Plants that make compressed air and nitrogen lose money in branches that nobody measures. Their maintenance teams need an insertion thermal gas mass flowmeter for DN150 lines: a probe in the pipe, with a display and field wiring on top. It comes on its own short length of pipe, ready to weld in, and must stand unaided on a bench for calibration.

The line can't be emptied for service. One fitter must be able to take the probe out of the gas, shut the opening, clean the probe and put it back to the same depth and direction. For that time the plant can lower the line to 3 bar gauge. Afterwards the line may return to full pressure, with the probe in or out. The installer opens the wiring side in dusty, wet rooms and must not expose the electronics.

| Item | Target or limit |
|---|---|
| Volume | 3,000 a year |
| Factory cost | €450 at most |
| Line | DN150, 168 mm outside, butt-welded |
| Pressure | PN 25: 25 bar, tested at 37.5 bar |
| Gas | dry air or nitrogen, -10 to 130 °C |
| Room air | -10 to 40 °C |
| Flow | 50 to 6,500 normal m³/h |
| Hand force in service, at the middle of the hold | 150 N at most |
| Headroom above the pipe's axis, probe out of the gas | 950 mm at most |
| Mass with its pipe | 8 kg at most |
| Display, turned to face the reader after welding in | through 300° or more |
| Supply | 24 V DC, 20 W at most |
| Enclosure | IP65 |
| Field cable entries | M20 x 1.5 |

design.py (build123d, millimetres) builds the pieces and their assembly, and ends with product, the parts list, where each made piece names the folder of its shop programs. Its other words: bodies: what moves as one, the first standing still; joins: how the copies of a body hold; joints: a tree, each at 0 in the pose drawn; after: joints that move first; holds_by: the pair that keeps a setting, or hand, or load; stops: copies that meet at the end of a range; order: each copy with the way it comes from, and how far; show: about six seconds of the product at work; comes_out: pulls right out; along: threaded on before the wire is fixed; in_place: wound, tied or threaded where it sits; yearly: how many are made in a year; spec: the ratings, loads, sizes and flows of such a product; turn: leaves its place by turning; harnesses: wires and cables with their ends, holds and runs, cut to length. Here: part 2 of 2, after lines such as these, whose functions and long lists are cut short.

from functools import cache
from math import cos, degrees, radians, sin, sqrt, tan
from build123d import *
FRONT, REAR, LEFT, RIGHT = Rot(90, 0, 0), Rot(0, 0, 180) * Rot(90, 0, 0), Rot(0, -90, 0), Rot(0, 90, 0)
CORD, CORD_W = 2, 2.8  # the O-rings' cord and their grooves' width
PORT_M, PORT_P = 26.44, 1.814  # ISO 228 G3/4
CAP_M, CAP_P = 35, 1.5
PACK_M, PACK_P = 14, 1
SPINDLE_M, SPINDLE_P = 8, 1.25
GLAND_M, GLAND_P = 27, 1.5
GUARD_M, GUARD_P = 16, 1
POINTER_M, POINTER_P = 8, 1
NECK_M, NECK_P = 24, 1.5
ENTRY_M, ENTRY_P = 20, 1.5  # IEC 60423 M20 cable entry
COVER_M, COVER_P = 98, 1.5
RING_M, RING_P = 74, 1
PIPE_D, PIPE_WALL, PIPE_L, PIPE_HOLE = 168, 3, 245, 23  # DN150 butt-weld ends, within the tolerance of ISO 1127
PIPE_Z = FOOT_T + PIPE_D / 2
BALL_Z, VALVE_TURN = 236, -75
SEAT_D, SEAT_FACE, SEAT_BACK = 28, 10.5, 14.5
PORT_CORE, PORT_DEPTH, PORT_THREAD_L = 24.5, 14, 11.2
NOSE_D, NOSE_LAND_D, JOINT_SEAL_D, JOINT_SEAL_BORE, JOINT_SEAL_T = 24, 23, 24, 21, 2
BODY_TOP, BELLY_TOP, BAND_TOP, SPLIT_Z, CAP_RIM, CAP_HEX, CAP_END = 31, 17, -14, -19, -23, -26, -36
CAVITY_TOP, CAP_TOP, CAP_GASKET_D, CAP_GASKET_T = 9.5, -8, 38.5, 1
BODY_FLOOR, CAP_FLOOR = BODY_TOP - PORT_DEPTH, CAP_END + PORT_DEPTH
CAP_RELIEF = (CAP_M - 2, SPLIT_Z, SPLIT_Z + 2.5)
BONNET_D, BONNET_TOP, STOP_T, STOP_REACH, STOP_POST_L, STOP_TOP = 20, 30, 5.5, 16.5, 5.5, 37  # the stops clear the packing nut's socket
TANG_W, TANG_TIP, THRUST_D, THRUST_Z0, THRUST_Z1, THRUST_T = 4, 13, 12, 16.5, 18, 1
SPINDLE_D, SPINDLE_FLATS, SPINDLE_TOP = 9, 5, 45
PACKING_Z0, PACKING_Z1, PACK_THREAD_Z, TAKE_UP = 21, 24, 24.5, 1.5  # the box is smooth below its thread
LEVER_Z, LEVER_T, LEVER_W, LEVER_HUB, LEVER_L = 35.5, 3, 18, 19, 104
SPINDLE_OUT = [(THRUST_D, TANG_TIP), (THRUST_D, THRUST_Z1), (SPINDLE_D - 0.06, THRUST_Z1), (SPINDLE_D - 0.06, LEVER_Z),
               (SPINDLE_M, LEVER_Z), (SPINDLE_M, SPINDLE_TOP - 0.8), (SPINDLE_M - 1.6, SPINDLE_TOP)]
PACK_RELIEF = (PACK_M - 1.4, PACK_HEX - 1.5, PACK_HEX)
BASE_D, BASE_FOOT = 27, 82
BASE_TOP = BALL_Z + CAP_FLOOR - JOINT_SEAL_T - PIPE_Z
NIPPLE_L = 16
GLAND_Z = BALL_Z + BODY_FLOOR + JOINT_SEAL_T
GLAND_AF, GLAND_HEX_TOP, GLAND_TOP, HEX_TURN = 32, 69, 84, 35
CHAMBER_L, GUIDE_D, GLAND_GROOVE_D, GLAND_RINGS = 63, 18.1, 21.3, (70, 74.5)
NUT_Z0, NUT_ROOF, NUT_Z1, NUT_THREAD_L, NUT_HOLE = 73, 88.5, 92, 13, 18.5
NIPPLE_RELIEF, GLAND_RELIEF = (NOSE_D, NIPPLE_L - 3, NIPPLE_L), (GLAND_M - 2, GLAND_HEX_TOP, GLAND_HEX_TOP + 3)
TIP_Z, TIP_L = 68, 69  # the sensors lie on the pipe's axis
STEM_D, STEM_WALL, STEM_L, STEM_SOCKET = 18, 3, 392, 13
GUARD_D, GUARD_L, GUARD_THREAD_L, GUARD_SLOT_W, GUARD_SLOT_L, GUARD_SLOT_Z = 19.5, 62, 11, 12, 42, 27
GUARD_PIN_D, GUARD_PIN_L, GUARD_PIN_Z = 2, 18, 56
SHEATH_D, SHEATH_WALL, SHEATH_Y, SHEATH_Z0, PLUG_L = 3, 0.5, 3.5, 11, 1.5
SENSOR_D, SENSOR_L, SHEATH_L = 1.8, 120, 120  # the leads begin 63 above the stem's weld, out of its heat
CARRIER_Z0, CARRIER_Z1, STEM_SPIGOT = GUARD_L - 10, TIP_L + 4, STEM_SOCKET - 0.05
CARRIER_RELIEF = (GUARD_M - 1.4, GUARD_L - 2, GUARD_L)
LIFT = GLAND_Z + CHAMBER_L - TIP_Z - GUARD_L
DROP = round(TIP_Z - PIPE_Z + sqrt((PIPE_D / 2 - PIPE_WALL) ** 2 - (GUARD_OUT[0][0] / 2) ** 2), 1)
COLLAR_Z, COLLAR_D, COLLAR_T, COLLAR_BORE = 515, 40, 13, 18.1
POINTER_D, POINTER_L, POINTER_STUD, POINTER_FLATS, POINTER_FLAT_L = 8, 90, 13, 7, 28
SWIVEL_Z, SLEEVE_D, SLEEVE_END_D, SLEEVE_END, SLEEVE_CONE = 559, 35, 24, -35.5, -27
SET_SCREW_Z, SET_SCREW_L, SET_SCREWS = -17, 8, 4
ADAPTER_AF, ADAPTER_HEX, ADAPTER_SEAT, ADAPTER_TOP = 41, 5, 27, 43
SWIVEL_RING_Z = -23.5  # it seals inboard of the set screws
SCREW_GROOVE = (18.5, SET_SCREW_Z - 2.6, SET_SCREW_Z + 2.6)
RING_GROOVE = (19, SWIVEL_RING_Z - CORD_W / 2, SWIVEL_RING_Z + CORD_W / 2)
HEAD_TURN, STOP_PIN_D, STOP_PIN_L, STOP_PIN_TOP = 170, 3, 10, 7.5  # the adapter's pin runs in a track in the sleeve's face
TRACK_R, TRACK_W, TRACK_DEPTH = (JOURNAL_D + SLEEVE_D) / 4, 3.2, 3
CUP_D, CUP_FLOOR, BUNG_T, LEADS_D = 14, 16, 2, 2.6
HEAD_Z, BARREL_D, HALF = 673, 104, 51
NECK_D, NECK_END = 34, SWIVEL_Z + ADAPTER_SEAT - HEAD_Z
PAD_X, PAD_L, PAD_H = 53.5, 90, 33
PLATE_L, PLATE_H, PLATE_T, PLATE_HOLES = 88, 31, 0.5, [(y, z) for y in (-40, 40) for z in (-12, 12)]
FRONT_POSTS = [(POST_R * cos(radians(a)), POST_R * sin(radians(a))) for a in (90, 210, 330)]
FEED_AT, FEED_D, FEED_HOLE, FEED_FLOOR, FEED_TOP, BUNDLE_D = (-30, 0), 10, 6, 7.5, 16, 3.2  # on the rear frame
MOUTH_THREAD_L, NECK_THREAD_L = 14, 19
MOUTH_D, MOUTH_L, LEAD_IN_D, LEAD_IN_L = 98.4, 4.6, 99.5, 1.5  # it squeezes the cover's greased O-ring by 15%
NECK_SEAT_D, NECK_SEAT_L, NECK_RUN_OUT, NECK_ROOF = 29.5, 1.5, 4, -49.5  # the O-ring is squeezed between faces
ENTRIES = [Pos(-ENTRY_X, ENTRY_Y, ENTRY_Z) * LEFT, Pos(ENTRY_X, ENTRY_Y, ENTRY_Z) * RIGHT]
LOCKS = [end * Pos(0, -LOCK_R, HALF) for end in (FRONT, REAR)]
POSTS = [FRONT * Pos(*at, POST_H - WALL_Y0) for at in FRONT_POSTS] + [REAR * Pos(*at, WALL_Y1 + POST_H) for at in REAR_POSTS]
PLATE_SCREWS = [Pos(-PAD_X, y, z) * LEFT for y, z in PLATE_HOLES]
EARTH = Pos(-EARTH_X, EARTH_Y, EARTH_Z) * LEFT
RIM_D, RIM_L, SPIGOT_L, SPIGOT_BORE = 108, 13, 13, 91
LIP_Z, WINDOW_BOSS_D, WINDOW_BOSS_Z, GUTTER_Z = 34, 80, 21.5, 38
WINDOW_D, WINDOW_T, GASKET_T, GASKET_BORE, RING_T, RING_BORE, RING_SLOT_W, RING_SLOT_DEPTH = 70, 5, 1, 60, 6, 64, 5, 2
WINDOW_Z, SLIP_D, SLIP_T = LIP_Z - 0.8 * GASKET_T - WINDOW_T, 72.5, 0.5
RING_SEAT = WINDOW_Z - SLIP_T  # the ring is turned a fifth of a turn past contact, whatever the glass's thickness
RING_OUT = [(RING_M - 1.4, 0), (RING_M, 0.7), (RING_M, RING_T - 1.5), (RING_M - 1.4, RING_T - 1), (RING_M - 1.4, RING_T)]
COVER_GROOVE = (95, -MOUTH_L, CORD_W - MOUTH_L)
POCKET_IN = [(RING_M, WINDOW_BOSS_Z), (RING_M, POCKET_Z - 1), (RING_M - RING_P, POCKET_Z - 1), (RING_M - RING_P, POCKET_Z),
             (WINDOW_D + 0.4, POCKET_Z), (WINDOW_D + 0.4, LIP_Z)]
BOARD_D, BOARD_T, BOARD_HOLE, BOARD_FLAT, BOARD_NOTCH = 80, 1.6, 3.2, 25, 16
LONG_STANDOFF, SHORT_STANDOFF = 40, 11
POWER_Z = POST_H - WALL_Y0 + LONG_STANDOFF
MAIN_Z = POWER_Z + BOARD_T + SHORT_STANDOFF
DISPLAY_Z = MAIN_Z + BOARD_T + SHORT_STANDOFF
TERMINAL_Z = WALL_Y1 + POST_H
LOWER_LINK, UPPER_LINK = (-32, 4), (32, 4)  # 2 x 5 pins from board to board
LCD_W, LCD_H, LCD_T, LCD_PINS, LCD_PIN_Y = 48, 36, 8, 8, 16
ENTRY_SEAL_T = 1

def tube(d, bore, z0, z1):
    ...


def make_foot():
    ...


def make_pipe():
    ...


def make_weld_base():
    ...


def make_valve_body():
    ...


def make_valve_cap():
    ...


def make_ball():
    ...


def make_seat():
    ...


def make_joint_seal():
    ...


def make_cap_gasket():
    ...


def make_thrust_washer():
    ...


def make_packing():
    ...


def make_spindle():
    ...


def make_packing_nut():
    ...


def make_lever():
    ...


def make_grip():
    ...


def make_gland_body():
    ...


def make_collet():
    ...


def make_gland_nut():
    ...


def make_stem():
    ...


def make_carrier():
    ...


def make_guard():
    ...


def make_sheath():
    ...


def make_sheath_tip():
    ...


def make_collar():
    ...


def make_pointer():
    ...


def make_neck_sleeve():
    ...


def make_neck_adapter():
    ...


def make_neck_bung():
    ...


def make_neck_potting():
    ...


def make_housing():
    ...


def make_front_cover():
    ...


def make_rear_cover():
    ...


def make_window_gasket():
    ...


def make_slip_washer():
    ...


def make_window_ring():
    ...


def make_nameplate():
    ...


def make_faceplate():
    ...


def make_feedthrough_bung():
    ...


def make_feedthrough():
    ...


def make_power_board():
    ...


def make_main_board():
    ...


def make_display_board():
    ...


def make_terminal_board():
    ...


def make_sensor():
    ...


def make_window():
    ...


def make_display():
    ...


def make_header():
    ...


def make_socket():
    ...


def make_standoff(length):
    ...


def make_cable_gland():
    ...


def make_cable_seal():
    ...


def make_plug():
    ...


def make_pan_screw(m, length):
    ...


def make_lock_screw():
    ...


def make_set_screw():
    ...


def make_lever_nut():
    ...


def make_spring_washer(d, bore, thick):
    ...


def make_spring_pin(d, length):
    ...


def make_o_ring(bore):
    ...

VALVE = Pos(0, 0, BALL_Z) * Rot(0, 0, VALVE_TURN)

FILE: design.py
SPINDLE = VALVE * RIGHT * Rot(0, 0, 180)
GLAND = Pos(0, 0, GLAND_Z) * Rot(0, 0, HEX_TURN)
TIP, SWIVEL, HEAD = (Pos(0, 0, z) for z in (TIP_Z, SWIVEL_Z, HEAD_Z))
STACK = HEAD * FRONT
FRONT_COVER, REAR_COVER = (HEAD * end * Pos(0, 0, HALF) for end in (FRONT, REAR))
SHEATHS = [TIP * Pos(0, y, SHEATH_Z0) for y in (-SHEATH_Y, SHEATH_Y)]
LINKS = [STACK * Pos(*LOWER_LINK, POWER_Z + BOARD_T), STACK * Pos(*UPPER_LINK, MAIN_Z + BOARD_T)]
RADIALS = [SWIVEL * Rot(0, 0, k * 360 / SET_SCREWS) * Pos(SCREW_GROOVE[0] / 2 + SET_SCREW_L, 0, SET_SCREW_Z) * RIGHT for k in range(SET_SCREWS)]

if __name__ == "__main__":
    assembly = Compound(children=[
        Pos(0, 0, 0) * make_foot(),  # Foot-1
        Pos(0, 0, PIPE_Z) * make_pipe(),  # Pipe-1
        Pos(0, 0, PIPE_Z) * make_weld_base(),  # Weld base-1
        *[VALVE * Pos(0, 0, z) * make_joint_seal() for z in (CAP_FLOOR - JOINT_SEAL_T, BODY_FLOOR)],  # Joint seal
        VALVE * make_valve_body(),  # Valve body-1
        VALVE * make_valve_cap(),  # Valve cap-1
        VALVE * Pos(0, 0, SPLIT_Z) * make_cap_gasket(),  # Cap gasket-1
        VALVE * make_ball(),  # Ball-1
        *[VALVE * Rot(turn, 0, 0) * make_seat() for turn in (0, 180)],  # Ball seat
        SPINDLE * make_spindle(),  # Spindle-1
        SPINDLE * Pos(0, 0, THRUST_Z1) * make_thrust_washer(),  # Thrust washer-1
        SPINDLE * Pos(0, 0, PACKING_Z0) * make_packing(),  # Packing-1
        SPINDLE * make_packing_nut(),  # Packing nut-1
        SPINDLE * make_lever(),  # Lever-1
        SPINDLE * make_grip(),  # Grip-1
        SPINDLE * Pos(0, 0, LEVER_Z + LEVER_T) * make_spring_washer(14.8, 8.2, 2),  # Spring washer-1
        SPINDLE * Pos(0, 0, LEVER_Z + LEVER_T + 2) * make_lever_nut(),  # Lever nut-1
        GLAND * make_gland_body(),  # Gland body-1
        *[GLAND * Pos(0, 0, z) * make_o_ring(STEM_D) for z in GLAND_RINGS],  # Gland O-ring
        GLAND * make_collet(),  # Collet-1
        GLAND * make_gland_nut(),  # Gland nut-1
        TIP * Pos(0, 0, TIP_L) * make_stem(),  # Stem-1
        TIP * make_carrier(),  # Carrier-1
        TIP * make_guard(),  # Guard-1
        TIP * Pos(GUARD_PIN_L / 2, 0, GUARD_PIN_Z) * RIGHT * make_spring_pin(GUARD_PIN_D, GUARD_PIN_L),  # Guard pin-1
        *[at * make_sheath() for at in SHEATHS],  # Sheath
        *[at * make_sheath_tip() for at in SHEATHS],  # Sheath tip
        SHEATHS[0] * make_sensor(),  # Flow sensor-1
        SHEATHS[1] * make_sensor(),  # Reference sensor-1
        Pos(0, 0, COLLAR_Z) * make_collar(),  # Collar-1
        Pos(STEM_D / 2, 0, COLLAR_Z) * RIGHT * make_pointer(),  # Pointer-1
        SWIVEL * make_neck_sleeve(),  # Neck sleeve-1
        SWIVEL * Rot(0, 0, HEX_TURN) * make_neck_adapter(),  # Neck adapter-1
        SWIVEL * Rot(0, 0, HEX_TURN) * Pos(TRACK_R, 0, STOP_PIN_TOP) * make_spring_pin(STOP_PIN_D, STOP_PIN_L),  # Stop pin-1
        SWIVEL * Pos(0, 0, CUP_FLOOR) * make_neck_bung(),  # Neck bung-1
        SWIVEL * make_neck_potting(),  # Neck potting-1
        *[at * make_set_screw() for at in RADIALS],  # Set screw
        SWIVEL * Pos(0, 0, SWIVEL_RING_Z) * make_o_ring(RING_GROOVE[0]),  # Swivel O-ring-1
        SWIVEL * Pos(0, 0, ADAPTER_SEAT + NECK_SEAT_L / 2) * make_o_ring(NECK_M),  # Neck O-ring-1
        HEAD * make_housing(),  # Housing-1
        FRONT_COVER * make_front_cover(),  # Front cover-1
        REAR_COVER * make_rear_cover(),  # Rear cover-1
        *[at * Pos(0, 0, CORD_W / 2 - MOUTH_L) * make_o_ring(COVER_GROOVE[0]) for at in (FRONT_COVER, REAR_COVER)],  # Cover O-ring
        FRONT_COVER * Pos(0, 0, LIP_Z - GASKET_T) * make_window_gasket(),  # Window gasket-1
        FRONT_COVER * Pos(0, 0, WINDOW_Z) * make_window(),  # Window-1
        FRONT_COVER * Pos(0, 0, RING_SEAT) * make_slip_washer(),  # Slip washer-1
        FRONT_COVER * Pos(0, 0, RING_SEAT - RING_T) * make_window_ring(),  # Window ring-1
        *[HEAD * at * make_lock_screw() for at in LOCKS],  # Lock screw
        HEAD * Pos(-PAD_X, 0, 0) * LEFT * Rot(0, 0, 90) * make_nameplate(),  # Nameplate-1
        *[HEAD * at * Pos(0, 0, PLATE_T) * make_pan_screw(2, 3) for at in PLATE_SCREWS],  # Nameplate screw
        HEAD * EARTH * tube(9, 4.3, 0, 0.8),  # Earth washer-1
        HEAD * EARTH * Pos(0, 0, 0.8) * make_spring_washer(7.6, 4.2, 0.9),  # Earth spring washer-1
        HEAD * EARTH * Pos(0, 0, 1.7) * make_pan_screw(4, 8),  # Earth screw-1
        *[HEAD * at * tube(26, ENTRY_M + 0.2, 0, ENTRY_SEAL_T) for at in ENTRIES],  # Entry seal
        HEAD * ENTRIES[0] * Pos(0, 0, ENTRY_SEAL_T) * make_cable_gland(),  # Cable gland-1
        HEAD * ENTRIES[0] * Pos(0, 0, ENTRY_SEAL_T) * make_cable_seal(),  # Cable gland insert-1
        HEAD * ENTRIES[1] * Pos(0, 0, ENTRY_SEAL_T) * make_plug(),  # Blanking plug-1
        *[HEAD * at * make_standoff(LONG_STANDOFF) for at in POSTS[:3]],  # Long standoff
        *[STACK * Pos(*at, z + BOARD_T) * make_standoff(SHORT_STANDOFF) for z in (POWER_Z, MAIN_Z) for at in FRONT_POSTS],  # Short standoff
        STACK * Pos(0, 0, POWER_Z) * make_power_board(),  # Power board-1
        STACK * Pos(0, 0, MAIN_Z) * make_main_board(),  # Main board-1
        STACK * Pos(0, 0, DISPLAY_Z) * make_display_board(),  # Display board-1
        *[at * make_header() for at in LINKS],  # Pin header
        *[at * make_socket() for at in LINKS],  # Pin socket
        STACK * Pos(0, 0, DISPLAY_Z + BOARD_T) * make_display(),  # Display-1
        STACK * Pos(0, 0, DISPLAY_Z + BOARD_T + LCD_T) * make_faceplate(),  # Faceplate-1
        *[STACK * Pos(*at, DISPLAY_Z + BOARD_T) * make_pan_screw(3, 6) for at in FRONT_POSTS],  # Board screw
        HEAD * REAR * Pos(0, 0, TERMINAL_Z) * make_terminal_board(),  # Terminal board-1
        *[HEAD * at * Pos(0, 0, BOARD_T) * make_pan_screw(3, 6) for at in POSTS[3:]],  # Board screw
        HEAD * REAR * Pos(*FEED_AT, FEED_FLOOR) * make_feedthrough_bung(),  # Feedthrough bung-1
        HEAD * REAR * Pos(*FEED_AT) * make_feedthrough(),  # Feedthrough potting-1
    ])


def made(material, finish, *names):
    return {name: {"folder": name.lower().replace(" ", "_"), "material": material, "finish": finish} for name in names}


def bought(what, material="stainless steel 304", finish="stainless steel", **more):
    return {"bought": what, "material": material, "finish": finish, **more}


def thread(male, d, pitch, z0, z1, on=Pos()):
    return {"male": male, "d": d, "pitch": pitch, "from": list((on * Pos(0, 0, z0)).position), "to": list((on * Pos(0, 0, z1)).position)}


def standoff(length):
    return bought(f"brass hexagon spacer, {length} long, 5.5 across flats, M3 stud and M3 hole", "brass", "brass",
                  threads=[thread(True, 3, 0.5, 0, -6), thread(False, 3, 0.5, length, length - 6)])


def copies(name, last, first=1):
    return [f"{name}-{k}" for k in range(first, last + 1)]


def put(way, travel, *items):
    """One step for each copy, or list of copies, that comes from this way."""
    return [{"put": [item] if isinstance(item, str) else item, "from": way, "travel": travel} for item in items]


def group(name, first, *steps):
    return {"group": name, "steps": [{"put": [first]}, *steps]}


def unscrews(name, on, place, pitch, length, **more):
    return {"name": name, "type": "screw", "on": on, "moves": name, "at": list(place.position), "axis": list(Plane(place).z_dir),
            "pitch": pitch, "range": [0, round(360 * length / pitch)], "comes_out": True, **more}


UP, DOWN, FORE, AFT, UPSTREAM, DOWNSTREAM = [0, 0, 1], [0, 0, -1], [0, -1, 0], [0, 1, 0], [-1, 0, 0], [1, 0, 0]
OUTWARD = Plane(SPINDLE).z_dir
FEED = (HEAD * REAR * Pos(*FEED_AT, (FEED_FLOOR + BUNG_T + FEED_TOP) / 2)).position
FIELD_WIRES = {"+24V": "red", "GND": "black", "I_PLUS": "orange", "I_MINUS": "brown", "BUS_A": "white", "BUS_B": "blue",
               "F_PLUS": "violet", "F_MINUS": "grey"}
WITHDRAWN = {"nut": 180, "probe.slide": LIFT}
EASED = {f"set screw {k + 1}": 180 for k in range(SET_SCREWS)}
LEADS_Z, LEAD_PITCH = TIP_Z + SHEATH_Z0 + PLUG_L + SENSOR_L, 0.9
HOT_LEADS = {str(k): list(at.position + (0, -SHEATH_Y, LEADS_Z)) for k, at in enumerate(GridLocations(LEAD_PITCH, LEAD_PITCH, 2, 2), 1)}
THREADS = {
    "Weld base": [thread(True, PORT_M, PORT_P, BASE_TOP - 1, BASE_TOP - NIPPLE_L + 3)],
    "Valve body": [thread(False, PORT_M, PORT_P, BODY_TOP, BODY_TOP - PORT_THREAD_L), thread(False, CAP_M, CAP_P, SPLIT_Z + 1, CAP_TOP + 1),
                   thread(False, PACK_M, PACK_P, BONNET_TOP, PACK_THREAD_Z, RIGHT)],
    "Valve cap": [thread(False, PORT_M, PORT_P, CAP_END, CAP_END + PORT_THREAD_L), thread(True, CAP_M, CAP_P, CAP_TOP, CAP_RELIEF[2])],
    "Spindle": [thread(True, SPINDLE_M, SPINDLE_P, SPINDLE_TOP, LEVER_Z + LEVER_T)],
    "Packing nut": [thread(True, PACK_M, PACK_P, PACK_THREAD_Z + TAKE_UP, PACK_RELIEF[1])],
    "Gland body": [thread(True, PORT_M, PORT_P, 1, NIPPLE_RELIEF[1]), thread(True, GLAND_M, GLAND_P, GLAND_TOP, GLAND_RELIEF[2])],
    "Gland nut": [thread(False, GLAND_M, GLAND_P, NUT_Z0, NUT_Z0 + NUT_THREAD_L)],
    "Carrier": [thread(True, GUARD_M, GUARD_P, CARRIER_Z0, CARRIER_RELIEF[1])],
    "Guard": [thread(False, GUARD_M, GUARD_P, GUARD_L, GUARD_L - GUARD_THREAD_L)],
    "Collar": [thread(False, POINTER_M, POINTER_P, COLLAR_D / 2, COLLAR_BORE / 2, RIGHT)],
    "Pointer": [thread(True, POINTER_M, POINTER_P, 0, POINTER_STUD)],
    "Neck adapter": [thread(True, NECK_M, NECK_P, ADAPTER_TOP, ADAPTER_SEAT + NECK_RUN_OUT)],
    "Housing": [thread(False, NECK_M, NECK_P, NECK_END + NECK_RUN_OUT, NECK_END + NECK_THREAD_L),
                *[thread(False, COVER_M, COVER_P, HALF - MOUTH_L, HALF - MOUTH_THREAD_L, end) for end in (FRONT, REAR)]],
    "Front cover": [thread(True, COVER_M, COVER_P, -SPIGOT_L, -MOUTH_L), thread(False, RING_M, RING_P, WINDOW_BOSS_Z, POCKET_IN[1][1])],
    "Rear cover": [thread(True, COVER_M, COVER_P, -SPIGOT_L, -MOUTH_L)],
    "Window ring": [thread(True, RING_M, RING_P, 0, RING_OUT[2][1])],
}
MADE = {
    **made("stainless steel 304", "polished stainless steel", "Pipe", "Collar", "Pointer", "Neck sleeve"),
    **made("stainless steel 304", "stainless steel", "Foot", "Packing nut", "Lever", "Gland nut", "Neck adapter"),
    **made("stainless steel 316", "stainless steel", "Valve body", "Valve cap", "Gland body"),
    **made("stainless steel 17-4PH", "stainless steel", "Spindle"),
    **made("copper", "copper", "Joint seal"),
    **made("phosphor bronze", "bronze", "Collet"),
    **made("stainless steel 316", "polished stainless steel", "Ball"),
    **made("stainless steel 316L", "polished stainless steel", "Weld base", "Stem", "Carrier", "Guard", "Sheath", "Sheath tip"),  # base and stem cold-drawn
    **made("PTFE", "white plastic", "Cap gasket", "Ball seat", "Thrust washer", "Packing"),
    **made("PVC", "#0a3fd0 plastic", "Grip"),  # a plasticised grade
    **made("aluminium A380", "#f4f4f2 paint", "Housing"),
    **made("aluminium A380", "#17b8cc paint", "Front cover", "Rear cover"),
    **made("aluminium 6061-T6", "aluminium", "Window ring"),
    **made("aluminium 5052-H32", "#4676f0 paint", "Faceplate"),
    **made("stainless steel 304", "#f4f4f2 paint", "Nameplate"),
    **made("rubber NBR", "black rubber", "Window gasket", "Neck bung", "Feedthrough bung"),
    **made("PET", "white plastic", "Slip washer"),
    **made("cast epoxy", "black plastic", "Neck potting", "Feedthrough potting"),
    **made("FR4", "green plastic", "Power board", "Main board", "Display board", "Terminal board"),
}
CABLE_GLAND = "flameproof cable gland M20 x 1.5, long body, cable 8 to 10 mm, IP66"

product = {
    "name": "Insertion thermal gas mass flowmeter",
    "yearly": 3000,
    "pieces": {
        **{name: piece | ({"threads": THREADS[name]} if name in THREADS else {}) for name, piece in MADE.items()},
        "Flow sensor": bought("Pt20 wire-wound RTD insert 1.8 x 120, 4 W, with four PTFE leads", "alumina", "white ceramic", grams=1),
        "Reference sensor": bought("Pt1000 RTD insert 1.8 x 120, with two PTFE leads", "alumina", "white ceramic", grams=1),
        "Window": bought("toughened soda-lime sight glass disc 70 x 5, ground edge", "soda-lime glass", "clear"),
        "Display": bought("backlit graphic LCD module 128 x 64, 48 x 36, SPI, 3.3 V 0.1 W", "glass", "#c4c8b0 plastic", grams=16),
        "Pin header": bought("board-to-board connector, 10 ways, 3 A, male half", "brass", "black plastic", grams=0.6),
        "Pin socket": bought("board-to-board connector, 10 ways, 3 A, female half", "phosphor bronze", "black plastic", grams=0.8),
        "Long standoff": standoff(LONG_STANDOFF),
        "Short standoff": standoff(SHORT_STANDOFF),
        "Cable gland": bought(CABLE_GLAND, "brass", "nickel", threads=[thread(True, ENTRY_M, ENTRY_P, 0, -12)]),
        "Cable gland insert": bought(CABLE_GLAND, "rubber NBR", "black rubber"),
        "Blanking plug": bought("screw plug DIN908 M20x1.5, stainless, hexagon socket 10", threads=[thread(True, ENTRY_M, ENTRY_P, 0, -14)]),
        "Entry seal": bought("nylon sealing washer for M20 cable entries, 20 x 26 x 1", "PA6", "white plastic"),
        "Spring washer": bought("spring lock washer M8, DIN 127 B, 8.1 x 14.8 x 2, stainless"),
        "Lever nut": bought("ISO4035 M8"),
        "Set screw": bought("ISO4026 M5x8"),
        "Lock screw": bought("ISO4762 M4x8"),
        "Nameplate screw": bought("ISO7045 M2x3"),
        "Board screw": bought("ISO7045 M3x6"),
        "Earth screw": bought("ISO7045 M4x8"),
        "Earth washer": bought("ISO7089 M4"),
        "Earth spring washer": bought("spring lock washer M4, DIN 127 B, 4.1 x 7.6 x 0.9, stainless"),
        "Guard pin": bought("slotted spring pin ISO 8752 2 x 18, stainless"),
        "Stop pin": bought("slotted spring pin ISO 8752 3 x 10, stainless"),
        "Gland O-ring": bought("ORING 18x2", "rubber FKM", "black rubber"),
        "Swivel O-ring": bought("ORING 19x2", "rubber NBR", "black rubber"),
        "Neck O-ring": bought("ORING 24x2", "rubber NBR", "black rubber"),
        "Cover O-ring": bought("ORING 95x2", "rubber NBR", "black rubber"),
    },
    "bodies": {
        "spool": ["Pipe-1"],
        "lever": ["Ball-1", "Spindle-1", "Lever-1", "Grip-1", "Spring washer-1", "Lever nut-1"],
        "nut": ["Gland nut-1"],
        "probe": ["Stem-1", "Carrier-1", "Guard-1", "Guard pin-1", *copies("Sheath", 2), *copies("Sheath tip", 2), "Flow sensor-1",
                  "Reference sensor-1", "Collar-1", "Pointer-1", "Neck sleeve-1"],
        **{name: [screw] for name, screw in zip(EASED, copies("Set screw", SET_SCREWS))},
        "head": ["Neck adapter-1", "Stop pin-1", "Neck bung-1", "Neck potting-1", "Swivel O-ring-1", "Neck O-ring-1", "Housing-1", "Nameplate-1",
                 *copies("Nameplate screw", 4), "Earth washer-1", "Earth spring washer-1", "Earth screw-1", *copies("Entry seal", 2),
                 "Cable gland-1", "Cable gland insert-1", "Blanking plug-1",
                 *copies("Long standoff", 3), *copies("Short standoff", 6), "Power board-1", "Main board-1", "Display board-1",
                 "Terminal board-1", *copies("Pin header", 2), *copies("Pin socket", 2), "Display-1", "Faceplate-1",
                 *copies("Board screw", 6), "Feedthrough bung-1", "Feedthrough potting-1"],
        "front lock": ["Lock screw-1"],
        "rear lock": ["Lock screw-2"],
        "front cover": ["Front cover-1", "Cover O-ring-1", "Window gasket-1", "Window-1", "Slip washer-1", "Window ring-1"],
        "rear cover": ["Rear cover-1", "Cover O-ring-2"],
    },
    "joins": [
        ["Pipe-1", "Foot-1", "weld"], ["Weld base-1", "Pipe-1", "weld"],  # TIG
        ["Neck sleeve-1", "Stem-1", "weld"], ["Carrier-1", "Stem-1", "weld"],  # orbital TIG; the carrier's seam is polished flush
        ["Guard pin-1", "Carrier-1", "press"], ["Stop pin-1", "Neck adapter-1", "press"],
        *[[f"Sheath-{k}", other, "weld"] for k in (1, 2) for other in ("Carrier-1", f"Sheath tip-{k}")],  # micro TIG
        ["Flow sensor-1", "Sheath-1", "glue"], ["Reference sensor-1", "Sheath-2", "glue"],  # set in ceramic cement
        ["Neck potting-1", "Neck adapter-1", "glue"], ["Feedthrough potting-1", "Housing-1", "glue"],
        ["Neck adapter-1", "Housing-1", "glue"], ["Pointer-1", "Collar-1", "glue"],  # screwed in with thread locker, as a hand turns on both
        ["Grip-1", "Lever-1", "overmould"],
        ["Pin header-1", "Power board-1", "solder"], ["Pin socket-1", "Main board-1", "solder"],
        ["Pin header-2", "Main board-1", "solder"], ["Pin socket-2", "Display board-1", "solder"],
        ["Display-1", "Display board-1", "solder"], ["Faceplate-1", "Display-1", "glue"],  # self-adhesive fascia
    ],
    "joints": [
        {"name": "nut", "type": "screw", "on": "spool", "moves": "nut", "at": [0, 0, GLAND_Z + NUT_Z0], "axis": UP, "pitch": GLAND_P,
         "range": [0, 360 * (GLAND_TOP - NUT_Z0) / GLAND_P], "comes_out": True},
        {"name": "probe", "type": "turn-slide", "on": "spool", "moves": "probe", "at": [0, 0, GLAND_Z + GLAND_TOP], "axis": UP,
         "range": [-DROP, LIFT], "after": {"nut": 180}, "holds_by": ["Collet-1", "Stem-1"]},
        {"name": "lever", "type": "hinge", "on": "spool", "moves": "lever", "at": [0, 0, BALL_Z], "axis": list(-OUTWARD), "range": [0, 90],
         "after": WITHDRAWN, "holds_by": ["Packing-1", "Spindle-1"]},
        *[unscrews(name, "probe", at, 0.8, SET_SCREW_L + 1) for name, at in zip(EASED, RADIALS)],
        {"name": "head", "type": "hinge", "on": "probe", "moves": "head", "at": [0, 0, SWIVEL_Z], "axis": UP, "range": [-HEAD_TURN, HEAD_TURN],
         "after": EASED, "holds_by": ["Set screw-1", "Neck adapter-1"]},
        unscrews("front lock", "head", HEAD * LOCKS[0], 0.7, 28),
        unscrews("rear lock", "head", HEAD * LOCKS[1], 0.7, 28),
        unscrews("front cover", "head", FRONT_COVER, COVER_P, SPIGOT_L, after={"front lock": 14400}),
        unscrews("rear cover", "head", REAR_COVER, COVER_P, SPIGOT_L, after={"rear lock": 14400}),
    ],
    "stops": [
        {"joint": "probe.slide", "at": LIFT, "between": ["Guard-1", "Gland body-1"]},
        {"joint": "probe.slide", "at": -DROP, "between": ["Guard-1", "Pipe-1"]},
        *[{"joint": "lever", "at": at, "between": ["Lever-1", "Valve body-1"]} for at in (0, 90)],
        *[{"joint": "head", "at": at, "between": ["Stop pin-1", "Neck sleeve-1"]} for at in (-HEAD_TURN, HEAD_TURN)],
    ],
    "harnesses": [  # the field cable is the installer's: it comes through the cable gland to the terminal blocks
        {"name": "Sensor leads", "after": "@tip",
         "ends": {"hot": {"on": "Flow sensor-1", "by": "lead", "at": [0, -SHEATH_Y, LEADS_Z], "out": UP, "pins": HOT_LEADS},
                  "cold": {"on": "Reference sensor-1", "by": "lead", "at": [0, SHEATH_Y, LEADS_Z], "out": UP, "row": DOWNSTREAM, "pitch": LEAD_PITCH},
                  "main": {"board": "Main board-1", "ref": "J3", "fitted_in_place": True}},
         "holds": {"fork": {"at": [0, 0, LEADS_Z + 25], "along": UP},
                   "neck": {"by": "Neck potting-1", "at": [0, 0, SWIVEL_Z + (CUP_FLOOR + BUNG_T + ADAPTER_TOP) / 2], "along": UP}},
         "runs": [["hot", 26, "fork"], ["cold", 26, "fork"], {"via": ["fork", 362, "neck"], "cover": "twisted"}, ["neck", 108, "main"]],
         "wires": [["HEAT", "hot.1", "main.1", "AWG28 PTFE red", 0.5], ["SENSE_P", "hot.2", "main.2", "AWG28 PTFE orange", 0.001],
                   ["SENSE_N", "hot.3", "main.3", "AWG28 PTFE grey", 0.001], ["SHUNT", "hot.4", "main.4", "AWG28 PTFE black", 0.5],
                   ["GAS_P", "cold.1", "main.5", "AWG28 PTFE white", 0.001], ["GAS_N", "cold.2", "main.6", "AWG28 PTFE blue", 0.001]]},
        {"name": "Feedthrough", "after": "Terminal board-1",
         "ends": {"field": {"board": "Terminal board-1", "ref": "J3"}, "power": {"board": "Power board-1", "ref": "J1", "fitted_in_place": True}},
         "holds": {"wall": {"by": "Feedthrough potting-1", "at": list(FEED), "along": FORE}},
         "runs": [["field", 42, "wall", 104, "power"]],
         "wires": [[net, f"field.{pin}", f"power.{pin}", f"AWG26 PTFE {colour}", 0.4 if pin < 3 else 0.05]
                   for pin, (net, colour) in enumerate(FIELD_WIRES.items(), 1)]},
    ],
    "order": [
        {"put": ["Foot-1"]},
        *put(UP, 30, "Pipe-1", "Weld base-1"),
        group("spindle", "Spindle-1", *put(list(OUTWARD), 40, "Thrust washer-1")),
        group("cap", "Valve cap-1", *put(UP, 20, "Ball seat-2", "Cap gasket-1"), *put(DOWN, 20, "Joint seal-1")),
        group("handle", "Lever-1", *put(UP, 80, "Grip-1")),  # the grip is moulded on, not slid on
        group("valve", "Valve body-1", *put(DOWN, 50, "Ball seat-1"),
              {"put": ["@spindle"], "path": [list(-OUTWARD * (TANG_TIP + SPINDLE_OUT[-2][1]) / 2), [0, 0, -40]]},
              # The ball slides onto the tang with both turned shut; they are then turned open together
              {"put": ["Ball-1"], "turn": {"at": [0, 0, BALL_Z], "axis": list(-OUTWARD), "angle": 90}, "from": DOWN, "travel": 50},
              *put(DOWN, 50, "@cap"),
              *put(list(OUTWARD), 40, "Packing-1", "Packing nut-1", "@handle", "Spring washer-1", "Lever nut-1"),
              *put(UP, 20, "Joint seal-2")),
        *put(UP, 30, "@valve"),
        *[group(f"sheath {k}", f"Sheath-{k}", *put(DOWN, 10, f"Sheath tip-{k}")) for k in (1, 2)],
        group("tip", "Carrier-1", *put(DOWN, 90, "@sheath 1", "@sheath 2"), *put(UP, 130, ["Flow sensor-1", "Reference sensor-1"])),
        group("gland", "Gland body-1", *put(UP, 20, *copies("Gland O-ring", 2))),
        group("adapter", "Neck adapter-1", *put(DOWN, 30, "Stop pin-1", "Swivel O-ring-1"), *put(UP, 30, "Neck O-ring-1")),
        group("power", "Power board-1", *put(FORE, 10, "Pin header-1")),
        group("main", "Main board-1", *put(FORE, 10, "Pin header-2"), *put(AFT, 10, "Pin socket-1")),
        group("display", "Display board-1", *put(AFT, 10, "Pin socket-2"), *put(FORE, 10, "Display-1", "Faceplate-1")),
        group("front", "Front cover-1", *put(AFT, 60, "Window gasket-1", "Window-1", "Slip washer-1", "Window ring-1", "Cover O-ring-1")),
        group("rear", "Rear cover-1", *put(FORE, 20, "Cover O-ring-2")),
        group("meter", "Stem-1", *put(UP, 20, "Neck sleeve-1"), *put(DOWN, 70, "@tip"),
              *put(DOWN, STEM_L + TIP_L, "Collar-1", "Gland nut-1", "Collet-1", "@gland"), *put(DOWN, 60, "Guard-1"),
              *put(DOWNSTREAM, 20, "Guard pin-1", "Pointer-1"), *put(UP, 40, "@adapter"),
              *[{"put": [f"Set screw-{k + 1}"], "from": list(Plane(at).z_dir), "travel": 15} for k, at in enumerate(RADIALS)],
              *put(UP, 30, "Neck bung-1"), {"put": ["Neck potting-1"], "in_place": "poured"}, *put(UP, 30, "Housing-1"),
              *put(AFT, 60, "Feedthrough bung-1", "Terminal board-1", copies("Board screw", 6, 4)), {"put": ["Feedthrough potting-1"], "in_place": "poured"},
              *put(FORE, 70, copies("Long standoff", 3), "@power", copies("Short standoff", 3), "@main", copies("Short standoff", 6, 4),
                   "@display", copies("Board screw", 3), "@front", "Lock screw-1"),
              *put(AFT, 30, "@rear", "Lock screw-2"), *put(DOWNSTREAM, 30, "Entry seal-2", "Blanking plug-1"),
              *put(UPSTREAM, 30, "Entry seal-1", ["Cable gland-1", "Cable gland insert-1"], "Nameplate-1", copies("Nameplate screw", 4),
                   "Earth washer-1", "Earth spring washer-1", "Earth screw-1")),
        *put(UP, 300, "@meter"),
    ],
    "show": [
        {"light": True, "seconds": 0.8}, {"move": {"nut": 180}, "seconds": 0.5}, {"move": {"probe.slide": LIFT}, "seconds": 1.3},
        {"move": {"lever": 90}, "seconds": 0.8}, {"move": {"lever": 0}, "seconds": 0.8}, {"move": {"probe.slide": 0}, "seconds": 1.3},
        {"move": {"nut": 0}, "seconds": 0.5},
    ],
    "spec": {
        "size": [PIPE_L, None, HEAD_Z + RIM_D / 2], "grams": 6900, "volts": 24, "watts": 8, "ip": 65, "bar": 25,
        "range_c": [-20, 150],  # of the gas; the head is for air up to 45 C
        "normal_m_s": [0.5, 100],
        "retract_bar": 4,  # the nameplate's limit for easing the nut and moving the probe by hand: 100 N of thrust
        "meets": ["air", "N2"],
        "wetted": ["Pipe-1", "Weld base-1", "Valve body-1", "Valve cap-1", "Ball-1", "Spindle-1", "Gland body-1", "Stem-1", "Carrier-1", "Guard-1",
                   *copies("Sheath", 2), *copies("Sheath tip", 2), *copies("Ball seat", 2), *copies("Joint seal", 2), "Cap gasket-1",
                   "Thrust washer-1", "Packing-1", "Guard pin-1", *copies("Gland O-ring", 2)],
        "mates": [*[["Pipe-1", f"weld end {PIPE_D}", [way * PIPE_L / 2, 0, PIPE_Z], [way, 0, 0]] for way in (-1, 1)],
                  ["Weld base-1", "G3/4"], ["Valve body-1", "G3/4"], ["Gland body-1", "G3/4"], ["Housing-1", "M20x1.5"]],
        "flows": [{"of": "air", "bar": 25, "in": [5 - PIPE_L / 2, 0, PIPE_Z], "out": [PIPE_L / 2 - 5, 0, PIPE_Z], "bore": 60},  # each side of the probe
                  # The probe is moved at retract_bar at most; once it lies on its stop, the line may have its full pressure again
                  {"of": "air", "bar": 25, "in": [0, 0, PIPE_Z + BASE_FOOT + 10], "out": [0, 0, BALL_Z + SEAT_BACK],
                   "open": WITHDRAWN | {"lever": 0}, "shut": WITHDRAWN | {"lever": 90}, "bore": GUARD_D}],
        "loads": [{"in": "Valve body-1", "bar": 25}, {"in": "Gland body-1", "bar": 25}, {"in": "Pipe-1", "bar": 25},
                  {"joint": "lever", "newton_metres": 8}],
    },
}
